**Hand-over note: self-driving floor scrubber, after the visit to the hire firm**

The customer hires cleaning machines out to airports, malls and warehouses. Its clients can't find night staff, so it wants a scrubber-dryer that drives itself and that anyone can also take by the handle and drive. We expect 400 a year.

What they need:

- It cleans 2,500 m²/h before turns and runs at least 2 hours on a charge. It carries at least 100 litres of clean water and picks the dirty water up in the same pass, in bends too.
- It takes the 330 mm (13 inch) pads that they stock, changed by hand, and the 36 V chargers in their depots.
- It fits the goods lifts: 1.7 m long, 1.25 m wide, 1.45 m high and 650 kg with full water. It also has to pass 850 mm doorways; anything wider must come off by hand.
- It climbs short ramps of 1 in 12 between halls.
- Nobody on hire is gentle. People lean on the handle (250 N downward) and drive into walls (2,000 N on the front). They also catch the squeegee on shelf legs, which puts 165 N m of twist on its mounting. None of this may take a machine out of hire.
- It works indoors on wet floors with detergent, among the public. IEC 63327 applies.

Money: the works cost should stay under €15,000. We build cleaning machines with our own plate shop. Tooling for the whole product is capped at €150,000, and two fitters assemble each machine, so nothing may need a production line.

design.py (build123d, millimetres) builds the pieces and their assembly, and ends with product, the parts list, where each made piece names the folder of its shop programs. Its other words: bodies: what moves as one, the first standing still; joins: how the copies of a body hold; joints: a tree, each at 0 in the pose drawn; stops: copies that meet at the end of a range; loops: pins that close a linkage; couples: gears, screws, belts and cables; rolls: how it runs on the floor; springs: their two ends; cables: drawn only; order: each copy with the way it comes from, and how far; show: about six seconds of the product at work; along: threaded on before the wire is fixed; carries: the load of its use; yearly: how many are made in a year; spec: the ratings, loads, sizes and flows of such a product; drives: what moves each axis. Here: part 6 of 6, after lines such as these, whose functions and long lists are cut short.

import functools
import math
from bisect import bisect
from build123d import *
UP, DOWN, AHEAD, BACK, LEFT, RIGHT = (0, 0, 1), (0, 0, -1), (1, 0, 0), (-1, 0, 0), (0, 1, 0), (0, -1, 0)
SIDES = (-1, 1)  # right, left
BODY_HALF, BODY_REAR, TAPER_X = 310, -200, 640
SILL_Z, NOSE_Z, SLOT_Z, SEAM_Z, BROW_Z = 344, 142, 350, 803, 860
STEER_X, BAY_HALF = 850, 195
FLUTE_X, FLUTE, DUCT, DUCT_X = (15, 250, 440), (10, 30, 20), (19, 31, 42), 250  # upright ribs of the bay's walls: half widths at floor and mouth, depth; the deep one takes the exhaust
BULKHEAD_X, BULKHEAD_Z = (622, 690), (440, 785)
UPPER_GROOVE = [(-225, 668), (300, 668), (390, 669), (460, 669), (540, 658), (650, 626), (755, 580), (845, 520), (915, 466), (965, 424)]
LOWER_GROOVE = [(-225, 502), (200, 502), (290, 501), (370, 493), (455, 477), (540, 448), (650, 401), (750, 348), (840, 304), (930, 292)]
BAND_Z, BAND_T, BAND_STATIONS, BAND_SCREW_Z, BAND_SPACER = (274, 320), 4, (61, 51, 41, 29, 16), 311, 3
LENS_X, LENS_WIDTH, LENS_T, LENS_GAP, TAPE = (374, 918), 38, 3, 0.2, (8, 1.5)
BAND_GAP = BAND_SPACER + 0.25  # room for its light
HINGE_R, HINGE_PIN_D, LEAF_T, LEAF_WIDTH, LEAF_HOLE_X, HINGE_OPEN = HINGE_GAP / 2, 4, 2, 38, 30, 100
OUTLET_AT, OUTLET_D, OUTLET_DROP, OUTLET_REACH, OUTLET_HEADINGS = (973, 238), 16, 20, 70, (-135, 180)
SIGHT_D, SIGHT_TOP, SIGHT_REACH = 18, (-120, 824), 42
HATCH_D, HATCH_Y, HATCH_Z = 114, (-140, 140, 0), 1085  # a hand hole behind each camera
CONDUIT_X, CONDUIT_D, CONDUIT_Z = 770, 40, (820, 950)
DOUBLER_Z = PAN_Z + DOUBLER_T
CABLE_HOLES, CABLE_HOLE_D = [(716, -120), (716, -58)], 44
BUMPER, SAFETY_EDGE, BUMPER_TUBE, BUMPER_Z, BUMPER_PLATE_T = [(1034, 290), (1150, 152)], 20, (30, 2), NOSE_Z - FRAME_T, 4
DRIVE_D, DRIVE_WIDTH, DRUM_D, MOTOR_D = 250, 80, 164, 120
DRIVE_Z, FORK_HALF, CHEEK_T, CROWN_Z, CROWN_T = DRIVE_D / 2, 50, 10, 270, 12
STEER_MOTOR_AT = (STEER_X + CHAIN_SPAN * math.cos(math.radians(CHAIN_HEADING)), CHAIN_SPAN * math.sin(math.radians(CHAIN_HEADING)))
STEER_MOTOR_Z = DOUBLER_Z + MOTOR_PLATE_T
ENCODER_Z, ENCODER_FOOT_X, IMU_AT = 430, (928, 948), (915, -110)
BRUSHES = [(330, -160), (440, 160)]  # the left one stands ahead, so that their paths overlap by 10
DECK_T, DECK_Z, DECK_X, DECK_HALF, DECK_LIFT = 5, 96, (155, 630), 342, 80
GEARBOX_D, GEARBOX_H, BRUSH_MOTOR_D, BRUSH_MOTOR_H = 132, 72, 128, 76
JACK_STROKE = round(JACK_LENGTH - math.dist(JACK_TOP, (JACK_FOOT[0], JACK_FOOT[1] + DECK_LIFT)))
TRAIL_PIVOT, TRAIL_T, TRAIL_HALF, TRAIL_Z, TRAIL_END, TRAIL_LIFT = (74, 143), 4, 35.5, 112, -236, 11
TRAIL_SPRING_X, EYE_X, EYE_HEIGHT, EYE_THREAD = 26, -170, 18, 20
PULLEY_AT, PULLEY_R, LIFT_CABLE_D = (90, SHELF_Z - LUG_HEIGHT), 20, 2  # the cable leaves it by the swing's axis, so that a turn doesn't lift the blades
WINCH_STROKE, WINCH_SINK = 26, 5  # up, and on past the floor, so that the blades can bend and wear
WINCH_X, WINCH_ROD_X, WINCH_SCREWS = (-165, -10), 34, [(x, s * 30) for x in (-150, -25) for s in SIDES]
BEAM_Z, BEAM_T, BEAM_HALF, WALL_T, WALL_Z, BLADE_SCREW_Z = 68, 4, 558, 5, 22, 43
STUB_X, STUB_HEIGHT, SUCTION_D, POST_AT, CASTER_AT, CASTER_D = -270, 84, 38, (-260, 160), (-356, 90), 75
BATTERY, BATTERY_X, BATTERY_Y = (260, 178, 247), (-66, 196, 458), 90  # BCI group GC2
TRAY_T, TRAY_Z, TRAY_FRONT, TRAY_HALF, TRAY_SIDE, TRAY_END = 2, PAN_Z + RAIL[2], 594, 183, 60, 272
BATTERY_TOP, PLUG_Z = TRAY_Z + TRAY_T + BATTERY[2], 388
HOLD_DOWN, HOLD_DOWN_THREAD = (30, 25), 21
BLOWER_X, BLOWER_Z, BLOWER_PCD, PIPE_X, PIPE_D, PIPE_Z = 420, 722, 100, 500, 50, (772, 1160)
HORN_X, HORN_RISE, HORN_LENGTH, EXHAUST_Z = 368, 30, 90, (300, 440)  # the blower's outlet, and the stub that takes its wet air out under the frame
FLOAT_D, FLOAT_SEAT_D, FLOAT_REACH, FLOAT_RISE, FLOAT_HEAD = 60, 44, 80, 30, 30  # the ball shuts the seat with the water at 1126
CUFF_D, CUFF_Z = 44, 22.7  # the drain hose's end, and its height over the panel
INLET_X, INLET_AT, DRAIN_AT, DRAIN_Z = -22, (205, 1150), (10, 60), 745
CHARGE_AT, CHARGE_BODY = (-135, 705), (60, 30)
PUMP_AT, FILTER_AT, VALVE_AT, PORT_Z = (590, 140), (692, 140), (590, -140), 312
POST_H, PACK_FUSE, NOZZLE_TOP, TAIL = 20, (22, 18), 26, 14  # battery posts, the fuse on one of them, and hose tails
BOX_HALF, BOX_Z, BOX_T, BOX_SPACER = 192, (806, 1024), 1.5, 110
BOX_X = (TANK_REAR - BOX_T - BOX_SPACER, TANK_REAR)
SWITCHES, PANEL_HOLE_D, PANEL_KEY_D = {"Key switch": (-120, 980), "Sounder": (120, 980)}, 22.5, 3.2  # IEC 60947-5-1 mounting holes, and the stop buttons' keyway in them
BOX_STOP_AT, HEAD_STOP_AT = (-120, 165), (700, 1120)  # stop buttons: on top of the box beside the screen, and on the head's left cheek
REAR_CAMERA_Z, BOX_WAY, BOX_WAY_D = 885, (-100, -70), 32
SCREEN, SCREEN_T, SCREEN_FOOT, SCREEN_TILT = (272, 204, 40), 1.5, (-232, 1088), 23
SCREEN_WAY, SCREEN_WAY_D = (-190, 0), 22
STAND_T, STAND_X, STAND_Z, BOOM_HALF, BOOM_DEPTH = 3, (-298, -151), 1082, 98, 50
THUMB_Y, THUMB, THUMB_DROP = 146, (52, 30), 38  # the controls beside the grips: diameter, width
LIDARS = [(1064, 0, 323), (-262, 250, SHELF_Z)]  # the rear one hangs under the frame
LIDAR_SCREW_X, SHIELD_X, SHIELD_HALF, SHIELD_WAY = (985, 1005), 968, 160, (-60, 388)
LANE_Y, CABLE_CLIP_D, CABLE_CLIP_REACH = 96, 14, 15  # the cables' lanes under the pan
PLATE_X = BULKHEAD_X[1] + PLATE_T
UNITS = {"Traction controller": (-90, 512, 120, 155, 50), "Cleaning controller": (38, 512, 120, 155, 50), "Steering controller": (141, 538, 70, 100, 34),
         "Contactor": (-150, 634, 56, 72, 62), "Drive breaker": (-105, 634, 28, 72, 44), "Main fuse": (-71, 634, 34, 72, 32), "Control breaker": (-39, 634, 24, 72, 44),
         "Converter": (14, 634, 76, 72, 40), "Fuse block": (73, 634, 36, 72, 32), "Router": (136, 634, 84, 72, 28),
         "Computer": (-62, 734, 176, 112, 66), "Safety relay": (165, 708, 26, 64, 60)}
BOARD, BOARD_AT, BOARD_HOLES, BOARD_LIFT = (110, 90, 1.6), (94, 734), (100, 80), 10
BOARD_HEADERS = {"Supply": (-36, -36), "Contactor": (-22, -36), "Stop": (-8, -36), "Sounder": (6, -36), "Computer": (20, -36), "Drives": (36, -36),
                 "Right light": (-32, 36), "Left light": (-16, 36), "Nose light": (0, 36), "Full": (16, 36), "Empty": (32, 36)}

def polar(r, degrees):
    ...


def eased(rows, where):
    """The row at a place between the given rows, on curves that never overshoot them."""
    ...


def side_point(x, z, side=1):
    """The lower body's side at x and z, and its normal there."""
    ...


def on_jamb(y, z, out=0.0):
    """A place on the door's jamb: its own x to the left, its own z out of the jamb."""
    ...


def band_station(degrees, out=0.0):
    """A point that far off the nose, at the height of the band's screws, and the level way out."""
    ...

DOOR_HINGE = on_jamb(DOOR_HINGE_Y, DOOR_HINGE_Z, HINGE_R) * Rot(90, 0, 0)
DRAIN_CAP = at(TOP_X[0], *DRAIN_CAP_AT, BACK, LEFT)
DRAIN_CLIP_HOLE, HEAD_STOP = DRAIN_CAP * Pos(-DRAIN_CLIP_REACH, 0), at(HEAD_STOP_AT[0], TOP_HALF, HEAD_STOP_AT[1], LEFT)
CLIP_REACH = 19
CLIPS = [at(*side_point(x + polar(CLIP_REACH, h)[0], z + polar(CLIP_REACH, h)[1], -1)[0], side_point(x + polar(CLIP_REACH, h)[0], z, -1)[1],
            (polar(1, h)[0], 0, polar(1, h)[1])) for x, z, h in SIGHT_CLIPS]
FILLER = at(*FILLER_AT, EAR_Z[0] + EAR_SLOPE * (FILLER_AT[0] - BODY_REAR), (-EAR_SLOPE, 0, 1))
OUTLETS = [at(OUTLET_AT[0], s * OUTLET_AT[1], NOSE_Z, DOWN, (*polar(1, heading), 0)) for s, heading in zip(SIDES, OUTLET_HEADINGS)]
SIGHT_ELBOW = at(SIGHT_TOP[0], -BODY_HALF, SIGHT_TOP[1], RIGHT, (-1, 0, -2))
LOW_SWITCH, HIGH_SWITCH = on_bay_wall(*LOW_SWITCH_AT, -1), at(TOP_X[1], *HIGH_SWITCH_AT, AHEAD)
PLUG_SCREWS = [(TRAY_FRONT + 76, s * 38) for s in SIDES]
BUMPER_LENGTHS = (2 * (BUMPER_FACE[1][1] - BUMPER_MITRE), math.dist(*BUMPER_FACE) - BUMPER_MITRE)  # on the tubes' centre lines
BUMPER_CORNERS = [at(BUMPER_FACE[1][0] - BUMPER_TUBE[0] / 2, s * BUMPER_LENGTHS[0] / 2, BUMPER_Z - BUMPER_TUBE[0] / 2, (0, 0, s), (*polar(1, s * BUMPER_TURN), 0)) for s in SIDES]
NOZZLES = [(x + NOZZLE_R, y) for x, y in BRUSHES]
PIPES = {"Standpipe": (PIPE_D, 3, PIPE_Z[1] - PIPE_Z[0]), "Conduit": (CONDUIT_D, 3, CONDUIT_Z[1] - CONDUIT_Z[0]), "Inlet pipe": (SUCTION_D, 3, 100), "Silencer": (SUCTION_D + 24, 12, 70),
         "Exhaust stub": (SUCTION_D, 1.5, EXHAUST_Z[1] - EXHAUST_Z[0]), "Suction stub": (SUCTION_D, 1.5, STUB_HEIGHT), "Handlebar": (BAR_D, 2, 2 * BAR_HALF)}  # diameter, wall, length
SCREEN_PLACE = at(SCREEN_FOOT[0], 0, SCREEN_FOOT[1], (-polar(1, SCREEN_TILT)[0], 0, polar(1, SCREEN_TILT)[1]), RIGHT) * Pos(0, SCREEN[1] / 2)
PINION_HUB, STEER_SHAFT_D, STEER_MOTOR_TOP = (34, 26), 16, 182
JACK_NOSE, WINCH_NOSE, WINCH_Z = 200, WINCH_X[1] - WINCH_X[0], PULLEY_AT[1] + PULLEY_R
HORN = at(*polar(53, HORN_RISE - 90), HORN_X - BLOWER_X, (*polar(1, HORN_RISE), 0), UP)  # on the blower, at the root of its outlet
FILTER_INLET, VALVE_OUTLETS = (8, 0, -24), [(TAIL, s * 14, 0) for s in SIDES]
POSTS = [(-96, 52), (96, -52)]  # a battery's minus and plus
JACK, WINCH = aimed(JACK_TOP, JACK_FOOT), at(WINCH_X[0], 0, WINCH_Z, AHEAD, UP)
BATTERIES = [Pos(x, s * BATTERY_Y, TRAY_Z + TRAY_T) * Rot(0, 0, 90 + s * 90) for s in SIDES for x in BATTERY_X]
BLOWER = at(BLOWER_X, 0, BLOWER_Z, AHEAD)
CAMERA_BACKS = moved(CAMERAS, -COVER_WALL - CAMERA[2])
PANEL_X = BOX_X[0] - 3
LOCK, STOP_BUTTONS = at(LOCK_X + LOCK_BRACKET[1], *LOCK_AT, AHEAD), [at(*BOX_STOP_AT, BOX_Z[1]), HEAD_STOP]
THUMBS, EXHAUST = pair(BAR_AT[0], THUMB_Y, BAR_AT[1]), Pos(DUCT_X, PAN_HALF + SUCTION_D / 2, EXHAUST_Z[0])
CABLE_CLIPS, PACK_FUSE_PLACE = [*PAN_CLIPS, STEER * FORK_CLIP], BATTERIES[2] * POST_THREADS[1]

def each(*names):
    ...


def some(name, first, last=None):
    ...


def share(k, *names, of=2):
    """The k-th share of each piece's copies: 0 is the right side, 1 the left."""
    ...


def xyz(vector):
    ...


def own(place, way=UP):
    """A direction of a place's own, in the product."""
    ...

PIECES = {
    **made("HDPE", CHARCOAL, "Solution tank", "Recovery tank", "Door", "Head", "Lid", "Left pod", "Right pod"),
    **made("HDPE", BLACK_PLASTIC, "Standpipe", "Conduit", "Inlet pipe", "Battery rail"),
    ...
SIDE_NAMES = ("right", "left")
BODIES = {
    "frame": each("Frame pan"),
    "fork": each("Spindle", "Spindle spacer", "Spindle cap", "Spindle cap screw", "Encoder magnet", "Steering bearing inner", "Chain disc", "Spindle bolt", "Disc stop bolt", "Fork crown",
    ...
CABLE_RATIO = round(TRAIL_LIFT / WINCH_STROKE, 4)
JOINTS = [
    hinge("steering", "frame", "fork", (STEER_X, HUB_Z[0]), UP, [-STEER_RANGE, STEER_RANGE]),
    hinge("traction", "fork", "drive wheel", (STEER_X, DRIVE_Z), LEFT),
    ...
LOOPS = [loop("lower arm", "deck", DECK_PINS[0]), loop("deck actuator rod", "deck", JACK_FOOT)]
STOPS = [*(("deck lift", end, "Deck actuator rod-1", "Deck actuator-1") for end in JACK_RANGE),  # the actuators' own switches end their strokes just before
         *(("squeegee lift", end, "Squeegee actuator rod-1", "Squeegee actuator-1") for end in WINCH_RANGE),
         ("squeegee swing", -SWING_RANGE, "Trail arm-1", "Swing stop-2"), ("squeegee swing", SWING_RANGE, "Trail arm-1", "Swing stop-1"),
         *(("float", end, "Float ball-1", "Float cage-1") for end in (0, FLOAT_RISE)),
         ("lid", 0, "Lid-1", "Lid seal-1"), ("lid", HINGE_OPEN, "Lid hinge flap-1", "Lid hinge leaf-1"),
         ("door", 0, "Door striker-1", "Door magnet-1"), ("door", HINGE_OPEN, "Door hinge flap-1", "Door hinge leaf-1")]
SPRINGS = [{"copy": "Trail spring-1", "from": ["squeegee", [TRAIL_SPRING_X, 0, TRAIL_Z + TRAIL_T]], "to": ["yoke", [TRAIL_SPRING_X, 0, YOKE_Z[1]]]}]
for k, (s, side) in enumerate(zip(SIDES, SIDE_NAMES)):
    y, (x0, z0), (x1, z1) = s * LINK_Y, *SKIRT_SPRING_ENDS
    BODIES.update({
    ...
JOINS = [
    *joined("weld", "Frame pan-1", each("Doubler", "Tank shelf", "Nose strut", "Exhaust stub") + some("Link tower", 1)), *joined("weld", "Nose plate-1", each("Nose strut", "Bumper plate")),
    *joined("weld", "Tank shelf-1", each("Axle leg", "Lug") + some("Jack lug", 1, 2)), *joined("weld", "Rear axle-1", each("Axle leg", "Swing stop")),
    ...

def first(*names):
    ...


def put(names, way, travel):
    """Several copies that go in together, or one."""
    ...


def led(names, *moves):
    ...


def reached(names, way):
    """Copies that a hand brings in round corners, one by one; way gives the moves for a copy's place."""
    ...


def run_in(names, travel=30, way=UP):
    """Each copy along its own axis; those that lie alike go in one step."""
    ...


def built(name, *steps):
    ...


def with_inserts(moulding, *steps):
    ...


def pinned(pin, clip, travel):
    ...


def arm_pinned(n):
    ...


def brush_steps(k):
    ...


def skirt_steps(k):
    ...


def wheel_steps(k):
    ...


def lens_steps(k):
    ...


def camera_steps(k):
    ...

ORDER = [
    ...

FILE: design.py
    *put("@steering hub", DOWN, 270), *put(some("Stop post", 1, 2), DOWN, 220), *run_in(each("Hub bolt", "Stop screw"), 100),
    *built("steering drive", first("Motor plate-1"), put(each("Steering motor", "Steering shaft"), UP, 100), run_in(each("Steering motor screw"), 200), put("Pinion-1", DOWN, 40),
           run_in(each("Pinion set screw"), 15)),
    *put("@steering drive", UP, 150), *run_in(each("Motor plate washer"), 200), *run_in(each("Motor plate bolt"), 200), *run_in(each("Guard spacer"), 220),
    *led("Chain guard-1", (0, 0, -100), (-10, -10, 0), (0, 0, -110)), *run_in(each("Guard bolt"), 150),  # it is let down again while the chain is joined and tensioned
    *built("fork", first("Fork crown-1"), put(each("Motor cheek", "Stub cheek"), DOWN, 30), put("Spindle-1", UP, 30),
           built("chain disc", first("Chain disc-1"), put("Stop post-3", UP, 30), run_in(each("Disc stop bolt"))), put("@chain disc", UP, 120), run_in(each("Spindle bolt"), 130),
           put(each("Drive unit", "Drive wheel"), DOWN, 200), run_in(each("Drive bolt"), 120), run_in(each("Stub bolt"), 40), run_in(["Cable clip-5"], 100), run_in(["Cable clip screw-5"], 100)),
    *put("@fork", DOWN, 320), *put("Spindle cap-1", UP, 170), *run_in(each("Spindle cap screw", "Encoder magnet"), 180), {"put": ["Chain-1"], "in_place": "threaded"},
    *built("encoder", first("Encoder bracket-1"), put("Steering encoder-1", BACK, 60), run_in(each("Encoder screw"))),
    *put("@encoder", UP, 200), *put("Inertial unit-1", UP, 200), *run_in(each("Doubler screw"), 200),
    # what stands on the pan or hangs under it
    *put(each("Battery rail", "Battery socket", "Pan grommet"), UP, 90), *run_in(each("Rail screw", "Socket screw"), 90),
    *put(each("Pump", "Filter", "Valve"), DOWN, 350), *run_in(each("Flow screw"), 340), *run_in(some("Cable clip", 1, 4), 100), *run_in(some("Cable clip screw", 1, 4), 100),
    *put("Pulley-1", BACK, 60), *pinned("Lug pin-2", "Lug pin clip-2", 50), *put("Cable keeper-1", RIGHT, 50), *put("Lidar-2", DOWN, 60), *run_in(each("Rear lidar screw")),
    *led(each("Squeegee actuator", "Squeegee actuator rod"), (0, 0, -100), (-400, 0, 0)), *run_in(each("Actuator screw"), 100),
    # the squeegee
    *built("yoke", first("Swing yoke-1"), run_in(each("Swing bush") + some("Pivot bush", 9, 10))), *put("@yoke", DOWN, 130), *put("Thrust washer-3", DOWN, 80), *run_in(["Shaft bolt-3"], 80),
    *built("trail arm", first("Trail arm-1"), put("Carrier-1", DOWN, 30), run_in(each("Eye bolt"), 60), run_in(["Squeegee nut-3"]),
           put(each("Pressure foot"), DOWN, 50), run_in(each("Foot bolt"))),
    *put("@trail arm", BACK, 400), *pinned("Trail pin-1", "Pin clip-5", 90), *run_in(["Spring seat-1"], 60), *run_in(["Squeegee nut-2"], 40), *put("Trail spring-1", UP, 60),
    *built("spring plate", first("Spring plate-1"), run_in(["Spring seat-2"]), run_in(["Squeegee nut-1"])), *put("@spring plate", UP, 40), *run_in(each("Spring plate screw")),
    *built("beam", first("Beam plate-1"), put(each("Front wall", "Rear wall"), DOWN, 30), put(each("Suction stub", "Beam post", "Caster bracket", "Roller"), UP, 30),
           run_in(each("Roller screw")), run_in(some("Squeegee nut", 4, 5), 50),
           put(each("Front blade", "Rear blade"), DOWN, 70), put(each("Front strap", "Rear strap"), DOWN, 70), run_in(some("Strap knob", 3, 12)),
           *(built(f"caster {n}", first(f"Caster fork-{n}", f"Caster wheel-{n}"), put(f"Caster nut-{n}", UP, 40)) + put(f"@caster {n}", DOWN, 140) for n in (1, 2)),
           put(some("Caster nut", 3, 4), UP, 30)),
    *put("@beam", DOWN, 160), *run_in(each("Beam knob"), 40),
    # the scrub deck
    *(step for k in (0, 1) for step in built(f"arm {k + 1}", first(f"Lift arm-{k + 1}"), run_in(some("Pivot bush", 4 * k + 1, 4 * k + 4)))),
    *built("deck", first("Deck plate-1"), put(["Link tower-2", *some("Jack lug", 3, 4), *each("Skirt block")], UP, 30), run_in(each("Block screw", "Nozzle"), 100),
           run_in(each("Block nut", "Nozzle nut"), 70),
           put("@arm 1", AHEAD, 260), arm_pinned(3), put("@arm 2", UP, 60), arm_pinned(4),
           brush_steps(0), brush_steps(1), skirt_steps(0), skirt_steps(1),
           put(each("Deck actuator", "Deck actuator rod"), UP, 160), pinned("Lug pin-3", "Lug pin clip-3", 45)),
    *put("@deck", DOWN, 300), *arm_pinned(1), *arm_pinned(2), *pinned("Lug pin-1", "Lug pin clip-1", 50),
    # the solution tank and what it carries
    *with_inserts("Solution tank", run_in(each("Outlet elbow", "Shut-off cock", "Sight elbow", "Filler cap", "Door magnet") + ["Level switch-1"], 70), lens_steps(0), lens_steps(1),
                  built("nose light", first("Nose band-1"), put("Nose light tape-1", BACK, 280)), run_in(each("Band spacer")), put("@nose light", AHEAD, 280),
                  run_in(each("Lens screw", "Band screw", "Hose clip")), run_in(each("Clip screw")),
                  run_in(each("Door hinge leaf"), 60, LEFT), run_in(share(0, "Door hinge screw")),
                  built("electronics", first("Electronics plate-1"), run_in(each(*UNITS, "Board spacer")), run_in(each("Interface board")), run_in(each("Unit screw", "Board screw"), 80)),
                  put("@electronics", UP, 480), run_in(each("Plate screw"))),
    *put("@solution tank", UP, 480), *reached(each("Slide washer", "Tank bolt"), lambda p: [(0, 0, -30), (0, math.copysign(150, p.Y), 0)]),
    *run_in(each("Nose bolt"), 60), *put("Safety edge-1", AHEAD, 140),
    *wheel_steps(0), *wheel_steps(1),
    *built("front lidar", first("Lidar bracket-1"), run_in(each("Shield grommet")), put("Lidar-1", UP, 40), run_in(each("Lidar screw"))),
    *led("@front lidar", (0, 0, 5), (150, 0, 0)), *run_in(each("Lidar bracket screw")),
    *with_inserts("Door", run_in(each("Door striker")), run_in(each("Door hinge flap"), 30, RIGHT), run_in(share(1, "Door hinge screw")),
                  built("lock", first("Lock bracket-1"), put(each("Door lock", "Door lock plug"), AHEAD, 70), run_in(["Panel nut-5"], 40)), put("@lock", DOWN, 30), run_in(each("Lock bracket screw"), 50)),
    *put("@door", own(DOOR_HINGE, LEFT), 250), *run_in(each("Door hinge pin"), 460, DOWN), *reached(each("Door lock cam", "Lock cam screw"), lambda p: [(-100, 0, 0), (0, 0, 560)]),
    # the recovery tank and what it carries
    *with_inserts("Recovery tank", put("Standpipe-1", DOWN, 330), put("Conduit-1", UP, 130), put("Inlet pipe-1", BACK, 130), run_in(each("Drain elbow") + ["Level switch-2"], 70),
                  built("float", first("Float cage-1", "Float ball-1"), put("Hose clamp-3", DOWN, 110)), led("@float", (0, 0, 15), (-120, 0, 0), (0, 0, 220)),
                  built("basket", first("Debris basket-1"), put("Basket clamp-1", BACK, 20)), led("@basket", (90, 0, 0), (0, -120, 0), (0, 0, 150)),
                  put(each("Tank tie", "Blower bracket"), DOWN, 70), run_in(each("Floor bolt", "Blower bracket screw"), 70),
                  built("elbow", first("Blower elbow-1"), put("Hose clamp-1", UP, 30), put("Hose clamp-2", BACK, 30)),
                  built("blower", first("Blower-1"), put("@elbow", AHEAD, 50)), put("@blower", DOWN, 160), run_in(each("Blower screw")),
                  run_in(each("Drain clip")), run_in(each("Drain cap screw")), run_in(each("Drain cap"), 90),
                  put(each("Lid hinge leaf", "Lid seal"), UP, 50), run_in(share(0, "Lid hinge screw"), 50)),
    *put("@recovery tank", UP, 300), *reached(each("Tie bolt"), lambda p: [(0, -math.copysign(40, p.Y), 0), (0, 0, -100), (-300 - p.X, 0, 0)]),
    *with_inserts("Head", *map(camera_steps, range(3)), run_in(each("Head latch") + ["Stop button-2"], 70), run_in(each("Latch screw")),
                  led("Panel nut-4", (0, -150, 0), (0, 0, HATCH_Z - HEAD_STOP_AT[1]), (-120, 0, 0))),
    *led("@head", (0, 0, 20), (350, 0, 0)), *reached(each("Head washer", "Head bolt"), lambda p: [(-260, 0, 0), (0, -p.Y / 2, 0), (0, 0, 250)]),
    *with_inserts("Lid", put("Lid hinge flap-1", DOWN, 30), run_in(share(1, "Lid hinge screw"))), *put("@lid", UP, 60), *run_in(each("Lid hinge pin"), 530, DOWN),
    # the rear
    *built("rear panel", first("Rear panel-1"), run_in(["Box grommet-1", "Charge socket-1"], 160), run_in(each("Charge socket screw"))),
    *put("@rear panel", BACK, 180), *run_in(each("Rear panel screw")),
    *built("switch box", first("Switch box-1"), run_in(some("Box grommet", 2, 3) + ["Stop button-1"], 70), led("Panel nut-3", (0, 0, -60), (-80, 0, 0))),
    *put("@switch box", BACK, 200), *run_in(each("Box spacer"), 160),
    *built("switch panel", first("Switch panel-1"), run_in(each(*SWITCHES, "Rear camera"), 70), run_in(some("Panel nut", 1, 2), 70), run_in(some("Camera screw", 7, 8))),
    *put("@switch panel", BACK, 120), *run_in(each("Switch panel screw")),
    *built("console", first("Screen stand-1"), run_in(each("Clamp nut")), put("Screen boom-1", DOWN, 30), put("Boom foot-1", AHEAD, 30), run_in(each("Stand grommet")), run_in(each("Screen housing"), 60), run_in(each("Display"), 60),
           run_in(each("Display screw"), 110), put(each("Bar clamp"), DOWN, 50), put("Handlebar-1", LEFT, 420), put(each("Bar clamp cap"), DOWN, 30), run_in(each("Clamp screw"), 60),
           put("Speed control-1", RIGHT, 150), put("Steering control-1", LEFT, 150), run_in(each("Grip"), 130)),
    *put("@console", BACK, 330), *run_in(each("Console bolt")),
    *built("battery pack", first("Battery tray-1"), put("Battery cover-1", BACK, 30), put("Tray stop-1", DOWN, 30), put("Battery plug-1", AHEAD, 30), run_in(each("Plug screw")), put(each("Battery"), UP, 310),
           put("Hold-down-1", UP, 60), run_in(each("Hold-down screw", "Pack fuse"))),
    *put("@battery pack", BACK, 1100), *run_in(each("Cover knob")), *reached(each("Tray bolt washer", "Tray bolt"), lambda p: [(0, 0, -40), (-300, 0, 0)]),
]


def cable(d, finish, *way):
    """Each point is (x, y, z), after its body's name if that moves, and before its direction if that is fixed."""
    rows = [p if isinstance(p[0], str) else ("frame", *p) for p in way]
    points = [Vector(row[1:4]) for row in rows]
    runs = [(b - a).normalized() for a, b in zip(points, points[1:])]
    headings = [Vector(row[4]) if len(row) > 4 else a + b for row, a, b in zip(rows, runs[:1] + runs, runs + runs[-1:])]
    return {"d": d, "finish": finish, "through": [[row[0], xyz(p), xyz(h.normalized())] for row, p, h in zip(rows, points, headings)]}


def spot(place, point, way):
    """A point of a place's own, with a direction of its own."""
    return (*(place * Pos(*point)).position, own(place, way))


def port(unit, offset, upper, way=AHEAD):
    """A socket on one of the units of the electronics plate."""
    y, z, _, height, depth = UNITS[unit]
    return (PLATE_X + depth, y + offset, z + (height / 2 - 21) * (1 if upper else -1), way)


def header(name, way=AHEAD):
    u, v = BOARD_HEADERS[name]
    return (PLATE_X + BOARD_LIFT + BOARD[2], BOARD_AT[0] + u, BOARD_AT[1] + v, way)


def jumper(d, finish, a, b):
    """From socket to socket in one bow."""
    bow = max(a[0], b[0]) + min(max(math.dist(a[1:3], b[1:3]) / 2, 4 * d), 70)
    return cable(d, finish, (*a[:3], AHEAD), (bow, (a[1] + b[1]) / 2, (a[2] + b[2]) / 2), (*b[:3], BACK))


def under_pan(hole, k, start):
    """From a socket down through one of the pan's holes."""
    u, v = polar(12, 72 * k)
    x, y = CABLE_HOLES[hole][0] + u, CABLE_HOLES[hole][1] + v
    return [start, (790, (start[1] + y) / 2, 425), (x + 14, y, 388), (x, y, SILL_Z + 3, DOWN)]


def over_bulkhead(start, y):
    return [start, (805, (start[1] + y) / 2, 765), (750, y, 806), (PLATE_X, y, 804, BACK), (BULKHEAD_X[0] + 18, y, 794, BACK), (594, y, 766), (520, y, 735, BACK)]


def to_box(k, start):
    """Along the battery bay and up into the switch box."""
    (u, v), y = polar(9.5, 45 * k), -106 - 7 * k
    return [*over_bulkhead(start, y), (30, y, 735), (BOX_WAY[0] + 35, BOX_WAY[1] + v - 10, 755), (BOX_WAY[0] + u, BOX_WAY[1] + v, SEAM_Z, UP)]


def to_device(name):
    y, z = SWITCHES[name]
    return [(-72, (y + BOX_WAY[1]) / 2, z - 30), (PANEL_X + 52, y, z, BACK)]


def to_thumb(k):
    """Out of the top of the switch box, and under the boom to a control on the handlebar."""
    s = SIDES[k]
    return [(-85, s * 8 - 40, 920), (BOX_WAY[0], s * 8, BOX_Z[1], UP), (-150, s * 20, 1050), (-205, s * 70, 1022), (-250, s * 125, 1000), spot(THUMBS[k], (0, 0, -THUMB_DROP), UP)]


def to_charge_socket(start, y, offset):
    return [start, (815, (start[1] + y) / 2, 690), *over_bulkhead((825, y, 730), y), (60, y, 730), (BODY_REAR + 60, CHARGE_AT[0] + offset, CHARGE_AT[1], BACK)]


def to_head(k, start):
    x, y = CONDUIT_X + polar(9, 72 * k)[0], polar(9, 72 * k)[1]
    return [start, (x + 14, (start[1] + y) / 2, 790), (x, y, CONDUIT_Z[0], UP), (x, y, CONDUIT_Z[1], UP)]


def side_light(s):
    """Through the door's gap and back along the groove."""
    groove = [side_point(x, eased(UPPER_GROOVE, x)[0], s) for x in (930, 918, LENS_X[1] - 10)]
    gap = [on_jamb(s * y, 446, HINGE_R).position for y in (175, 220, 256)]
    return [header("Left light" if s > 0 else "Right light"), (840, s * 70, 650), (880, s * 110, 470), *map(tuple, gap), *(tuple(p - n * 1.1) for p, n in groove)]


def post(k, plus, way):
    return spot(BATTERIES[k], (POSTS[plus][0] + 9 * way[0], POSTS[plus][1] + 9 * way[1], BATTERY[2] + 11), way)


def link(a, b, out, back, *over):
    """A battery's plus to the next one's minus."""
    end = post(b, 0, back)
    return cable(10, LIVE, post(a, 1, out), *over, (*end[:3], [-v for v in end[3]]))


def clip_point(k):
    return spot(CLIPS[k], (-CLIP_REACH, 0, SIGHT_D / 2 + 1.3), RIGHT)


def clipped(k, offset, way=BACK):
    """Through one of the cable clips, that far aside from its middle."""
    return (*(CABLE_CLIPS[k] * Pos(offset - CABLE_CLIP_REACH, 0, CABLE_CLIP_D / 2 + 1.3)).position, way)


LIVE, WIRE, HOSE = "red rubber", "black rubber", "#8a9096 plastic"
SIGHT_Y, SOCKET_X = -BODY_HALF - SIGHT_D / 2 - 1.3, PLUG_SCREWS[0][0] + 22
LIFT_WAY = (-polar(1, 30)[0], 0, -polar(1, 30)[1])  # of the squeegee's cable, from the pulley down to the eye
MOTOR_Z = DECK_Z + GEARBOX_H + 36

# The drain hose is the stretching kind, and draws out to a metre. Each hose goes over its barbed tail and is clamped there; it is drawn from the tail's end
# Leads of two or more cores are drawn as one cable, and the batteries' without their lugs and insulating boots
# Rails. 36 V: six 6 V batteries, 200 A pack fuse, plug, 150 A fuse, contactor, then the cleaning controller (100 A), whose fused outlet passes 15 A on to the steering
# controller, and, through the 45 A breaker beside the contactor, the traction controller (90 A for seconds). The charging socket hangs on the 150 A fuse and the pack's minus.
# 12 V, 16 A: the converter; its plus comes through the 10 A breaker beside the fuse and then the key switch, its minus from the battery socket. Through the fuse block it feeds
# the computer with the display (10 A), the interface board (5 A), the router with the lidars (3 A) and the safety relay (1 A).
# 5 V, 2 A: the computer's USB, for the cameras. 3.3 V, 0.1 A: on the interface board.
# Stopping: both stop buttons, the safety edge and the charging socket's pilot contact go to the safety relay. One of its contacts breaks the contactor's coil, which cuts all
# drives and drops the brake; the other takes the traction controller's torque off. It resets only when the contactor's mirror contact shows that this has opened.
# Traction controller: wheel motor, brake and encoder, in one cable, and the speed control. Steering controller: steering motor, encoder and steering control.
# Cleaning controller: both brush motors, both actuators, blower, pump and valve. Interface board: contactor coil, three lights, sounder, two level switches;
# CAN to the controllers, the inertial unit and the computer. Router: both lidars.
CABLES = [
    cable(SIGHT_D, HOSE, spot(SIGHT_ELBOW, (SIGHT_REACH, 0, OUTLET_DROP), AHEAD), *map(clip_point, (0, 1)), (-178, SIGHT_Y, 430), (-110, SIGHT_Y, 366), clip_point(2), (190, SIGHT_Y, 350), clip_point(3),
          (540, SIGHT_Y, 358), clip_point(4), (734, SIGHT_Y, 204), (830, SIGHT_Y, 132), spot(OUTLETS[0], (OUTLET_REACH, 0, OUTLET_DROP), BACK)),
    cable(16, HOSE, spot(OUTLETS[1], (OUTLET_REACH, 0, OUTLET_DROP), AHEAD), (800, 232, 135), (738, 190, 200), (FILTER_AT[0] + 22 + FILTER_INLET[0], FILTER_AT[1], PORT_Z + FILTER_INLET[2], UP)),
    cable(16, HOSE, (FILTER_AT[0] - 22 - TAIL, FILTER_AT[1], PORT_Z, BACK), (PUMP_AT[0] + 42 + TAIL, PUMP_AT[1], PORT_Z, BACK)),
    cable(16, HOSE, (PUMP_AT[0] - 42 - TAIL, PUMP_AT[1], PORT_Z, BACK), (500, 95, 316), (506, 0, 334), (508, -95, 316), (VALVE_AT[0] - 22 - TAIL, VALVE_AT[1], PORT_Z, AHEAD)),
    *(cable(12, HOSE, (VALVE_AT[0] + 22 + TAIL, VALVE_AT[1] + VALVE_OUTLETS[k][1], PORT_Z, AHEAD), (665, VALVE_AT[1] + dy, 262), *way, ("deck", *NOZZLES[k], DECK_Z + NOZZLE_TOP, DOWN)) for k, dy, way in (
        (0, -14, [("deck", 540, -160, 160), ("deck", 455, -160, 170)]),
        (1, 14, [("deck", 550, -120, 130), ("deck", 480, -60, 109), ("deck", 480, 50, 109), ("deck", 540, 110, 150), ("deck", 540, 145, 175)]))),
    cable(SUCTION_D + 4, WIRE, ("squeegee", STUB_X, 0, BEAM_Z + STUB_HEIGHT, UP), (-300, 40, 330), (-310, 150, 560), (-312, 205, 790), (-190, 236, 1040), (INLET_X, *INLET_AT, AHEAD)),
    cable(40, WIRE, (DRAIN_AT[0] - 70, DRAIN_AT[1], DRAIN_Z, BACK), (BODY_REAR, DRAIN_AT[1], DRAIN_Z, BACK), (-258, 135, 752), (-250, 240, 820), (-195, 286, 950), (-70, 280, 1055),
          spot(DRAIN_CAP, (0, 24, CUFF_Z), RIGHT)),
    cable(SUCTION_D + 6, WIRE, spot(BLOWER * HORN, (0, 0, HORN_LENGTH), UP), (325, 152, 728), (262, 180, 690), (DUCT_X, EXHAUST.position.Y, 580, DOWN), spot(EXHAUST, (0, 0, PIPES["Exhaust stub"][2]), DOWN)),
    cable(LIFT_CABLE_D, "stainless steel", ("squeegee actuator rod", WINCH_ROD_X + 8, 0, WINCH_Z, AHEAD),
          *((PULLEY_AT[0] + polar(PULLEY_R, a)[0], 0, PULLEY_AT[1] + polar(PULLEY_R, a)[1], (polar(1, a)[1], 0, -polar(1, a)[0])) for a in (90, 40, -10, -60)),
          ("squeegee", *(Vector(EYE_X, 0, TRAIL_Z + TRAIL_T + EYE_HEIGHT) - Vector(LIFT_WAY) * 18), LIFT_WAY)),
    # the pack
    link(0, 1, AHEAD, BACK), link(1, 2, AHEAD, BACK), link(5, 4, AHEAD, BACK), link(4, 3, AHEAD, BACK),
    link(3, 0, LEFT, AHEAD, (-112, 8, BATTERY_TOP + HOLD_DOWN[1] + 8, RIGHT), (-122, -30, BATTERY_TOP + 26)),
    cable(10, LIVE, spot(PACK_FUSE_PLACE, (PACK_FUSE[0] / 2, 0, PACK_FUSE[1] / 2), AHEAD), (604, -138, 616), (607, -130, 560), (607, -90, 440), (TRAY_FRONT + 28, -26, PLUG_Z, LEFT)),
    cable(10, WIRE, post(5, 0, RIGHT), (590, 100, 612), (607, 105, 550), (607, 90, 440), (TRAY_FRONT + 28, 26, PLUG_Z, RIGHT)),
    cable(10, LIVE, (SOCKET_X, -14, PLUG_Z, AHEAD), (775, -24, 440), (795, -55, 560), port("Main fuse", 0, False, BACK)),
    cable(10, WIRE, (SOCKET_X, 14, PLUG_Z, AHEAD), (790, -10, 425), port("Traction controller", 40, False, BACK)),
    jumper(10, LIVE, port("Main fuse", 2, True), port("Contactor", -14, True)), jumper(10, LIVE, port("Contactor", -14, False), port("Cleaning controller", -42, True)),
    jumper(7, LIVE, port("Contactor", 14, False), port("Drive breaker", 0, True)), jumper(7, LIVE, port("Drive breaker", 0, False), port("Traction controller", -10, True)),
    cable(10, LIVE, *to_charge_socket(port("Main fuse", -8, True), -160, 16)), cable(10, WIRE, *to_charge_socket(port("Traction controller", -40, True), -173, -16)),
    jumper(14, WIRE, port("Traction controller", 20, True), port("Cleaning controller", -20, True)), jumper(7, WIRE, port("Cleaning controller", 40, True), port("Steering controller", -18, True)),
    # 12 V and data
    jumper(5, LIVE, port("Main fuse", 10, True), port("Control breaker", 0, False)), cable(5, LIVE, port("Control breaker", 0, True), (800, -60, 680), *to_box(2, (812, -80, 715)), *to_device("Key switch")),
    cable(5, LIVE, port("Converter", -25, False), (800, -30, 660), *to_box(7, (825, -100, 715)), (-72, -90, 945), (PANEL_X + 52, SWITCHES["Key switch"][0] + 6, SWITCHES["Key switch"][1], BACK)),
    cable(5, WIRE, (SOCKET_X, 25, PLUG_Z, AHEAD), (780, 22, 440), (795, 10, 560), port("Converter", -10, False, BACK)), jumper(7, WIRE, port("Converter", 20, False), port("Fuse block", -8, False)),
    jumper(5, WIRE, port("Fuse block", -11, True), port("Computer", 20, False)), jumper(4, WIRE, port("Fuse block", -4, True), header("Supply")),
    jumper(4, WIRE, port("Fuse block", 10, False), port("Router", -30, True)), jumper(4, WIRE, port("Fuse block", 10, True), port("Safety relay", -7.5, False)),
    jumper(4, WIRE, header("Contactor"), port("Contactor", 14, True)),
    jumper(5, WIRE, port("Computer", 50, False), port("Router", 0, True)), jumper(4, WIRE, port("Computer", 70, False), header("Computer")),
    jumper(4, WIRE, header("Drives"), port("Cleaning controller", 15, True)),
    cable(4, WIRE, port("Computer", -60, False), (850, -120, 620), (880, -115, 470), (*IMU_AT, DOUBLER_Z + 20, DOWN)),
    cable(5, WIRE, port("Router", -30, False), (830, 40, 590), (900, -50, 450), (SHIELD_X, SHIELD_WAY[0] - 2, SHIELD_WAY[1], AHEAD), (1004, -30, 374), (LIDARS[0][0] - 30, 0, 365, AHEAD)),
    cable(5, WIRE, port("Router", -15, False), *under_pan(0, 0, (815, 20, 560)), (690, -104, 300), (620, -LANE_Y, 322),
          clipped(0, -3.5), clipped(1, -3.5), (160, -LANE_Y, 330), (40, -LANE_Y, 333), clipped(2, 0), (-100, -LANE_Y, 330), (-160, -85, 328), (-205, 0, 326), (-240, 140, 320), (LIDARS[1][0], LIDARS[1][1] - 30, 315, LEFT)),
    # stopping
    jumper(4, WIRE, header("Stop"), port("Safety relay", -7.5, True)), jumper(3, WIRE, port("Safety relay", -2.5, False), port("Contactor", 22, True)),
    jumper(3, WIRE, port("Safety relay", 2.5, False), port("Traction controller", 45, True)),
    cable(4, WIRE, port("Safety relay", -2.5, True), (820, 40, 735), *to_box(0, (825, -60, 745)), (-85, 60, 900), spot(STOP_BUTTONS[0], (0, 0, -52), UP)),
    cable(4, WIRE, *to_head(4, port("Safety relay", 2.5, True)), (745, 90, 1060), spot(HEAD_STOP, (0, 0, -52), UP)),
    cable(3, WIRE, port("Safety relay", 7.5, True), (835, 40, 720), *over_bulkhead((838, -150, 730), -184), (60, -184, 730), (BODY_REAR + 60, CHARGE_AT[0], CHARGE_AT[1], BACK)),
    cable(4, WIRE, port("Safety relay", 7.5, False), (835, 100, 640), *under_pan(0, 4, (825, -60, 540)), (722, -160, 290), (735, -188, 170), (780, -190, 122), (950, -200, 122), (990, -225, 121),
          (988, -268, 121), (1004, -298, 121), spot(BUMPER_CORNERS[0], (BUMPER_TUBE[0] / 2 + SAFETY_EDGE / 2, BUMPER_LENGTHS[1], 0), RIGHT)),
    # drives
    cable(13, WIRE, *under_pan(1, 0, port("Traction controller", 0, False)), (712, -100, 265), (712, -80, 195), (722, -10, 212), ("fork", STEER_X - 98, 58, 228),
          ("fork", *clipped(4, 0, AHEAD)), ("fork", STEER_X - 14, 86, 222), ("fork", STEER_X, 100, DRIVE_Z + MOTOR_D / 2, DOWN)),
    cable(7, WIRE, port("Steering controller", 5, True), (760, 140, 585), (*STEER_MOTOR_AT, STEER_MOTOR_Z + STEER_MOTOR_TOP, DOWN)),
    cable(4, WIRE, port("Steering controller", 22, True), (810, 150, 615), (850, 80, 560), (850, 55, 450), (STEER_X, 15, ENCODER_Z - 10, RIGHT)),
    cable(10, WIRE, *under_pan(0, 1, port("Cleaning controller", -45, False)), (690, -100, 300), (600, -LANE_Y, 305), (500, -125, 275), ("deck", 450, -160, MOTOR_Z + 10), ("deck", BRUSHES[0][0] + BRUSH_MOTOR_D / 2, BRUSHES[0][1], MOTOR_Z, BACK)),
    cable(10, WIRE, *under_pan(1, 2, port("Cleaning controller", -30, False)), (706, -20, 300), (706, 60, 292), (682, LANE_Y + 3, 280), (630, LANE_Y + 3, 262), (580, 100, 228), ("deck", 545, 160, MOTOR_Z - 10), ("deck", BRUSHES[1][0] + BRUSH_MOTOR_D / 2, BRUSHES[1][1], MOTOR_Z, BACK)),
    cable(6, WIRE, *under_pan(1, 3, port("Cleaning controller", -15, False)), (700, -30, 328), (700, 55, 330), (680, LANE_Y - 2, 330), (620, LANE_Y - 2, 330), clipped(3, 0), (390, 86, 330), (345, 62, 265), ("deck actuator", *spot(JACK, (0, 52, 160), DOWN))),
    cable(6, WIRE, *under_pan(0, 2, port("Cleaning controller", 0, False)), (680, -100, 325), (620, -LANE_Y, 334), clipped(0, 3), clipped(1, 3), (150, -84, 322), (30, -45, 288), spot(WINCH, (-38, 0, 95), DOWN)),
    cable(5, WIRE, *under_pan(1, 1, port("Cleaning controller", 15, False)), (712, -10, 322), (700, 70, 290), (650, 104, 270), (PUMP_AT[0], PUMP_AT[1] - 23, 270, LEFT)),
    cable(4, WIRE, *under_pan(0, 3, port("Cleaning controller", 30, False)), (680, -150, 290), (VALVE_AT[0] + 21, VALVE_AT[1], 275, BACK)),
    cable(8, WIRE, port("Cleaning controller", -4, True), (810, 10, 640), *over_bulkhead((815, -50, 710), -97), (290, -97, 735), (205, -50, BLOWER_Z), (BLOWER_X - 165, 0, BLOWER_Z, AHEAD)),
    # switch box, screen and head
    cable(3, WIRE, *to_box(1, header("Sounder")), *to_device("Sounder")),
    cable(4, WIRE, port("Traction controller", -25, True), (815, -120, 630), *to_box(3, (825, -130, 710)), *to_thumb(0)),
    cable(4, WIRE, port("Steering controller", -6, True), (815, 90, 620), *to_box(4, (832, -70, 700)), *to_thumb(1)),
    cable(4, WIRE, *to_box(5, port("Computer", -60, True)), (-95, -40, 860), (BOX_X[0] + 22, 0, REAR_CAMERA_Z, BACK)),
    cable(6, WIRE, *to_box(6, port("Computer", -75, True)), (-80, -50, 920), (BOX_WAY[0], 0, BOX_Z[1], UP), (-140, 0, 1056), (SCREEN_WAY[0], 0, STAND_Z, UP), (-182, 0, 1130), spot(SCREEN_PLACE, (0, -20, SCREEN_T), UP)),

    *(cable(4, WIRE, *to_head(k, port("Computer", 30 + 16 * k, True)), spot(CAMERA_BACKS[k], (0, -35, -50), UP), spot(CAMERA_BACKS[k], (0, -35, 0), UP)) for k in range(3)),
    cable(3, WIRE, *to_head(3, header("Full")), (720, 30, 1080), spot(HIGH_SWITCH, (0, 0, 7), DOWN)),
    cable(3, WIRE, header("Empty"), (845, 20, 660), (872, -150, 470), (878, -184, 350), (862, -186, 250), spot(LOW_SWITCH, (0, 0, 7), DOWN)),
    *(cable(2, WIRE, *side_light(s)) for s in SIDES),
    cable(2, WIRE, header("Nose light"), (850, 90, 640), (905, -30, 470), (SHIELD_X, SHIELD_WAY[0] + 4, SHIELD_WAY[1], AHEAD), (1030, -46, 364), (1080, -42, 335), (1101, -14, 332),
          *((band_station(0, BAND_GAP - 1.2)[0].X, 0, z, DOWN) for z in (BAND_Z[1], LOWER_GROOVE[-1][1] + TAPE[0] / 2))),
]

product = {
    "name": "Autonomous floor scrubber",
    "yearly": 400,
    "pieces": PIECES,
    "bodies": BODIES,
    "joins": JOINS,
    "joints": JOINTS,
    "stops": [{"joint": joint, "at": where, "between": [a, b]} for joint, where, a, b in STOPS],
    "loops": LOOPS,
    "couples": [{"follows": "steering pinion", "drive": "steering", "between": ["Pinion-1", "Chain disc-1"], "belt": "Chain-1"},
                {"follows": "squeegee tilt", "drive": "squeegee lift", "ratio": CABLE_RATIO, "cable": True}],
    "springs": SPRINGS,
    "rolls": {"along": AHEAD, "driven_by": "traction",
              "wheels": [["traction", "Drive wheel-1"], *([f"{side} wheel", f"Tyre-{k + 1}"] for k, side in enumerate(SIDE_NAMES))]},
    "drives": [{"joint": "traction", "by": ["Drive unit-1", "Drive wheel-1"], "rated": 63, "peak": 160, "speed": 620, "brake": True},
               {"joint": "steering", "by": ["Steering motor-1", "Steering shaft-1"], "rated": 60, "peak": 120, "speed": 90},
               {"joint": "deck lift", "by": ["Deck actuator-1", "Deck actuator rod-1"], "rated": 2500, "peak": 3000, "speed": 8, "brake": True},
               {"joint": "squeegee lift", "by": ["Squeegee actuator-1", "Squeegee actuator rod-1"], "rated": 500, "peak": 700, "speed": 10, "brake": True},
               *({"joint": f"{side} brush", "by": [f"Brush gearbox-{k + 1}", f"Brush shaft-{k + 1}"], "rated": 16, "peak": 40, "speed": 1320} for k, side in enumerate(SIDE_NAMES))],
    "cables": CABLES,
    "order": ORDER,
    "show": [{"move": {"deck lift": JACK_STROKE, "squeegee lift": WINCH_STROKE}, "seconds": 1},
             {"move": {"deck lift": 0, "squeegee lift": 0}, "seconds": 1}, {"light": True, "seconds": 0.3},
             {"move": {"traction": 360, "right brush": 1440, "left brush": 1440}, "seconds": 2, "steady": True},
             {"move": {"steering": 50, "squeegee swing": 20, "right brush": 2160, "left brush": 2160}, "seconds": 1},
             {"move": {"steering": -50, "squeegee swing": -20, "right brush": 2880, "left brush": 2880}, "seconds": 1.2},
             {"move": {"steering": 0, "squeegee swing": 0, "lid": 80}, "seconds": 1}],
    "carries": [{"on": ["Solution tank-1"], "newtons": 1180}],
    "spec": {"grams": 470000, "volts": 36,  # mass: 590 kg gross, less 120 litres of water
             "loads": [{"on": "Handlebar-1", "newtons": 250, "way": DOWN}, {"on": "Bumper bar-1", "newtons": 2000, "way": BACK}, {"joint": "squeegee swing", "newton_metres": 165}],
             "flows": [{"of": "water", "bar": 0.07, "in": xyz((FILLER * Pos(0, 0, -20)).position), "out": xyz((OUTLETS[1] * Pos(OUTLET_REACH - 3, 0, OUTLET_DROP)).position), "bore": 8},
                       {"of": "air", "bar": 0.15, "in": [INLET_X + 3, *INLET_AT], "out": [BLOWER_X + 3, 0, BLOWER_Z], "open": {"float": 0}, "shut": {"float": FLOAT_RISE}, "bore": 25}]},
}
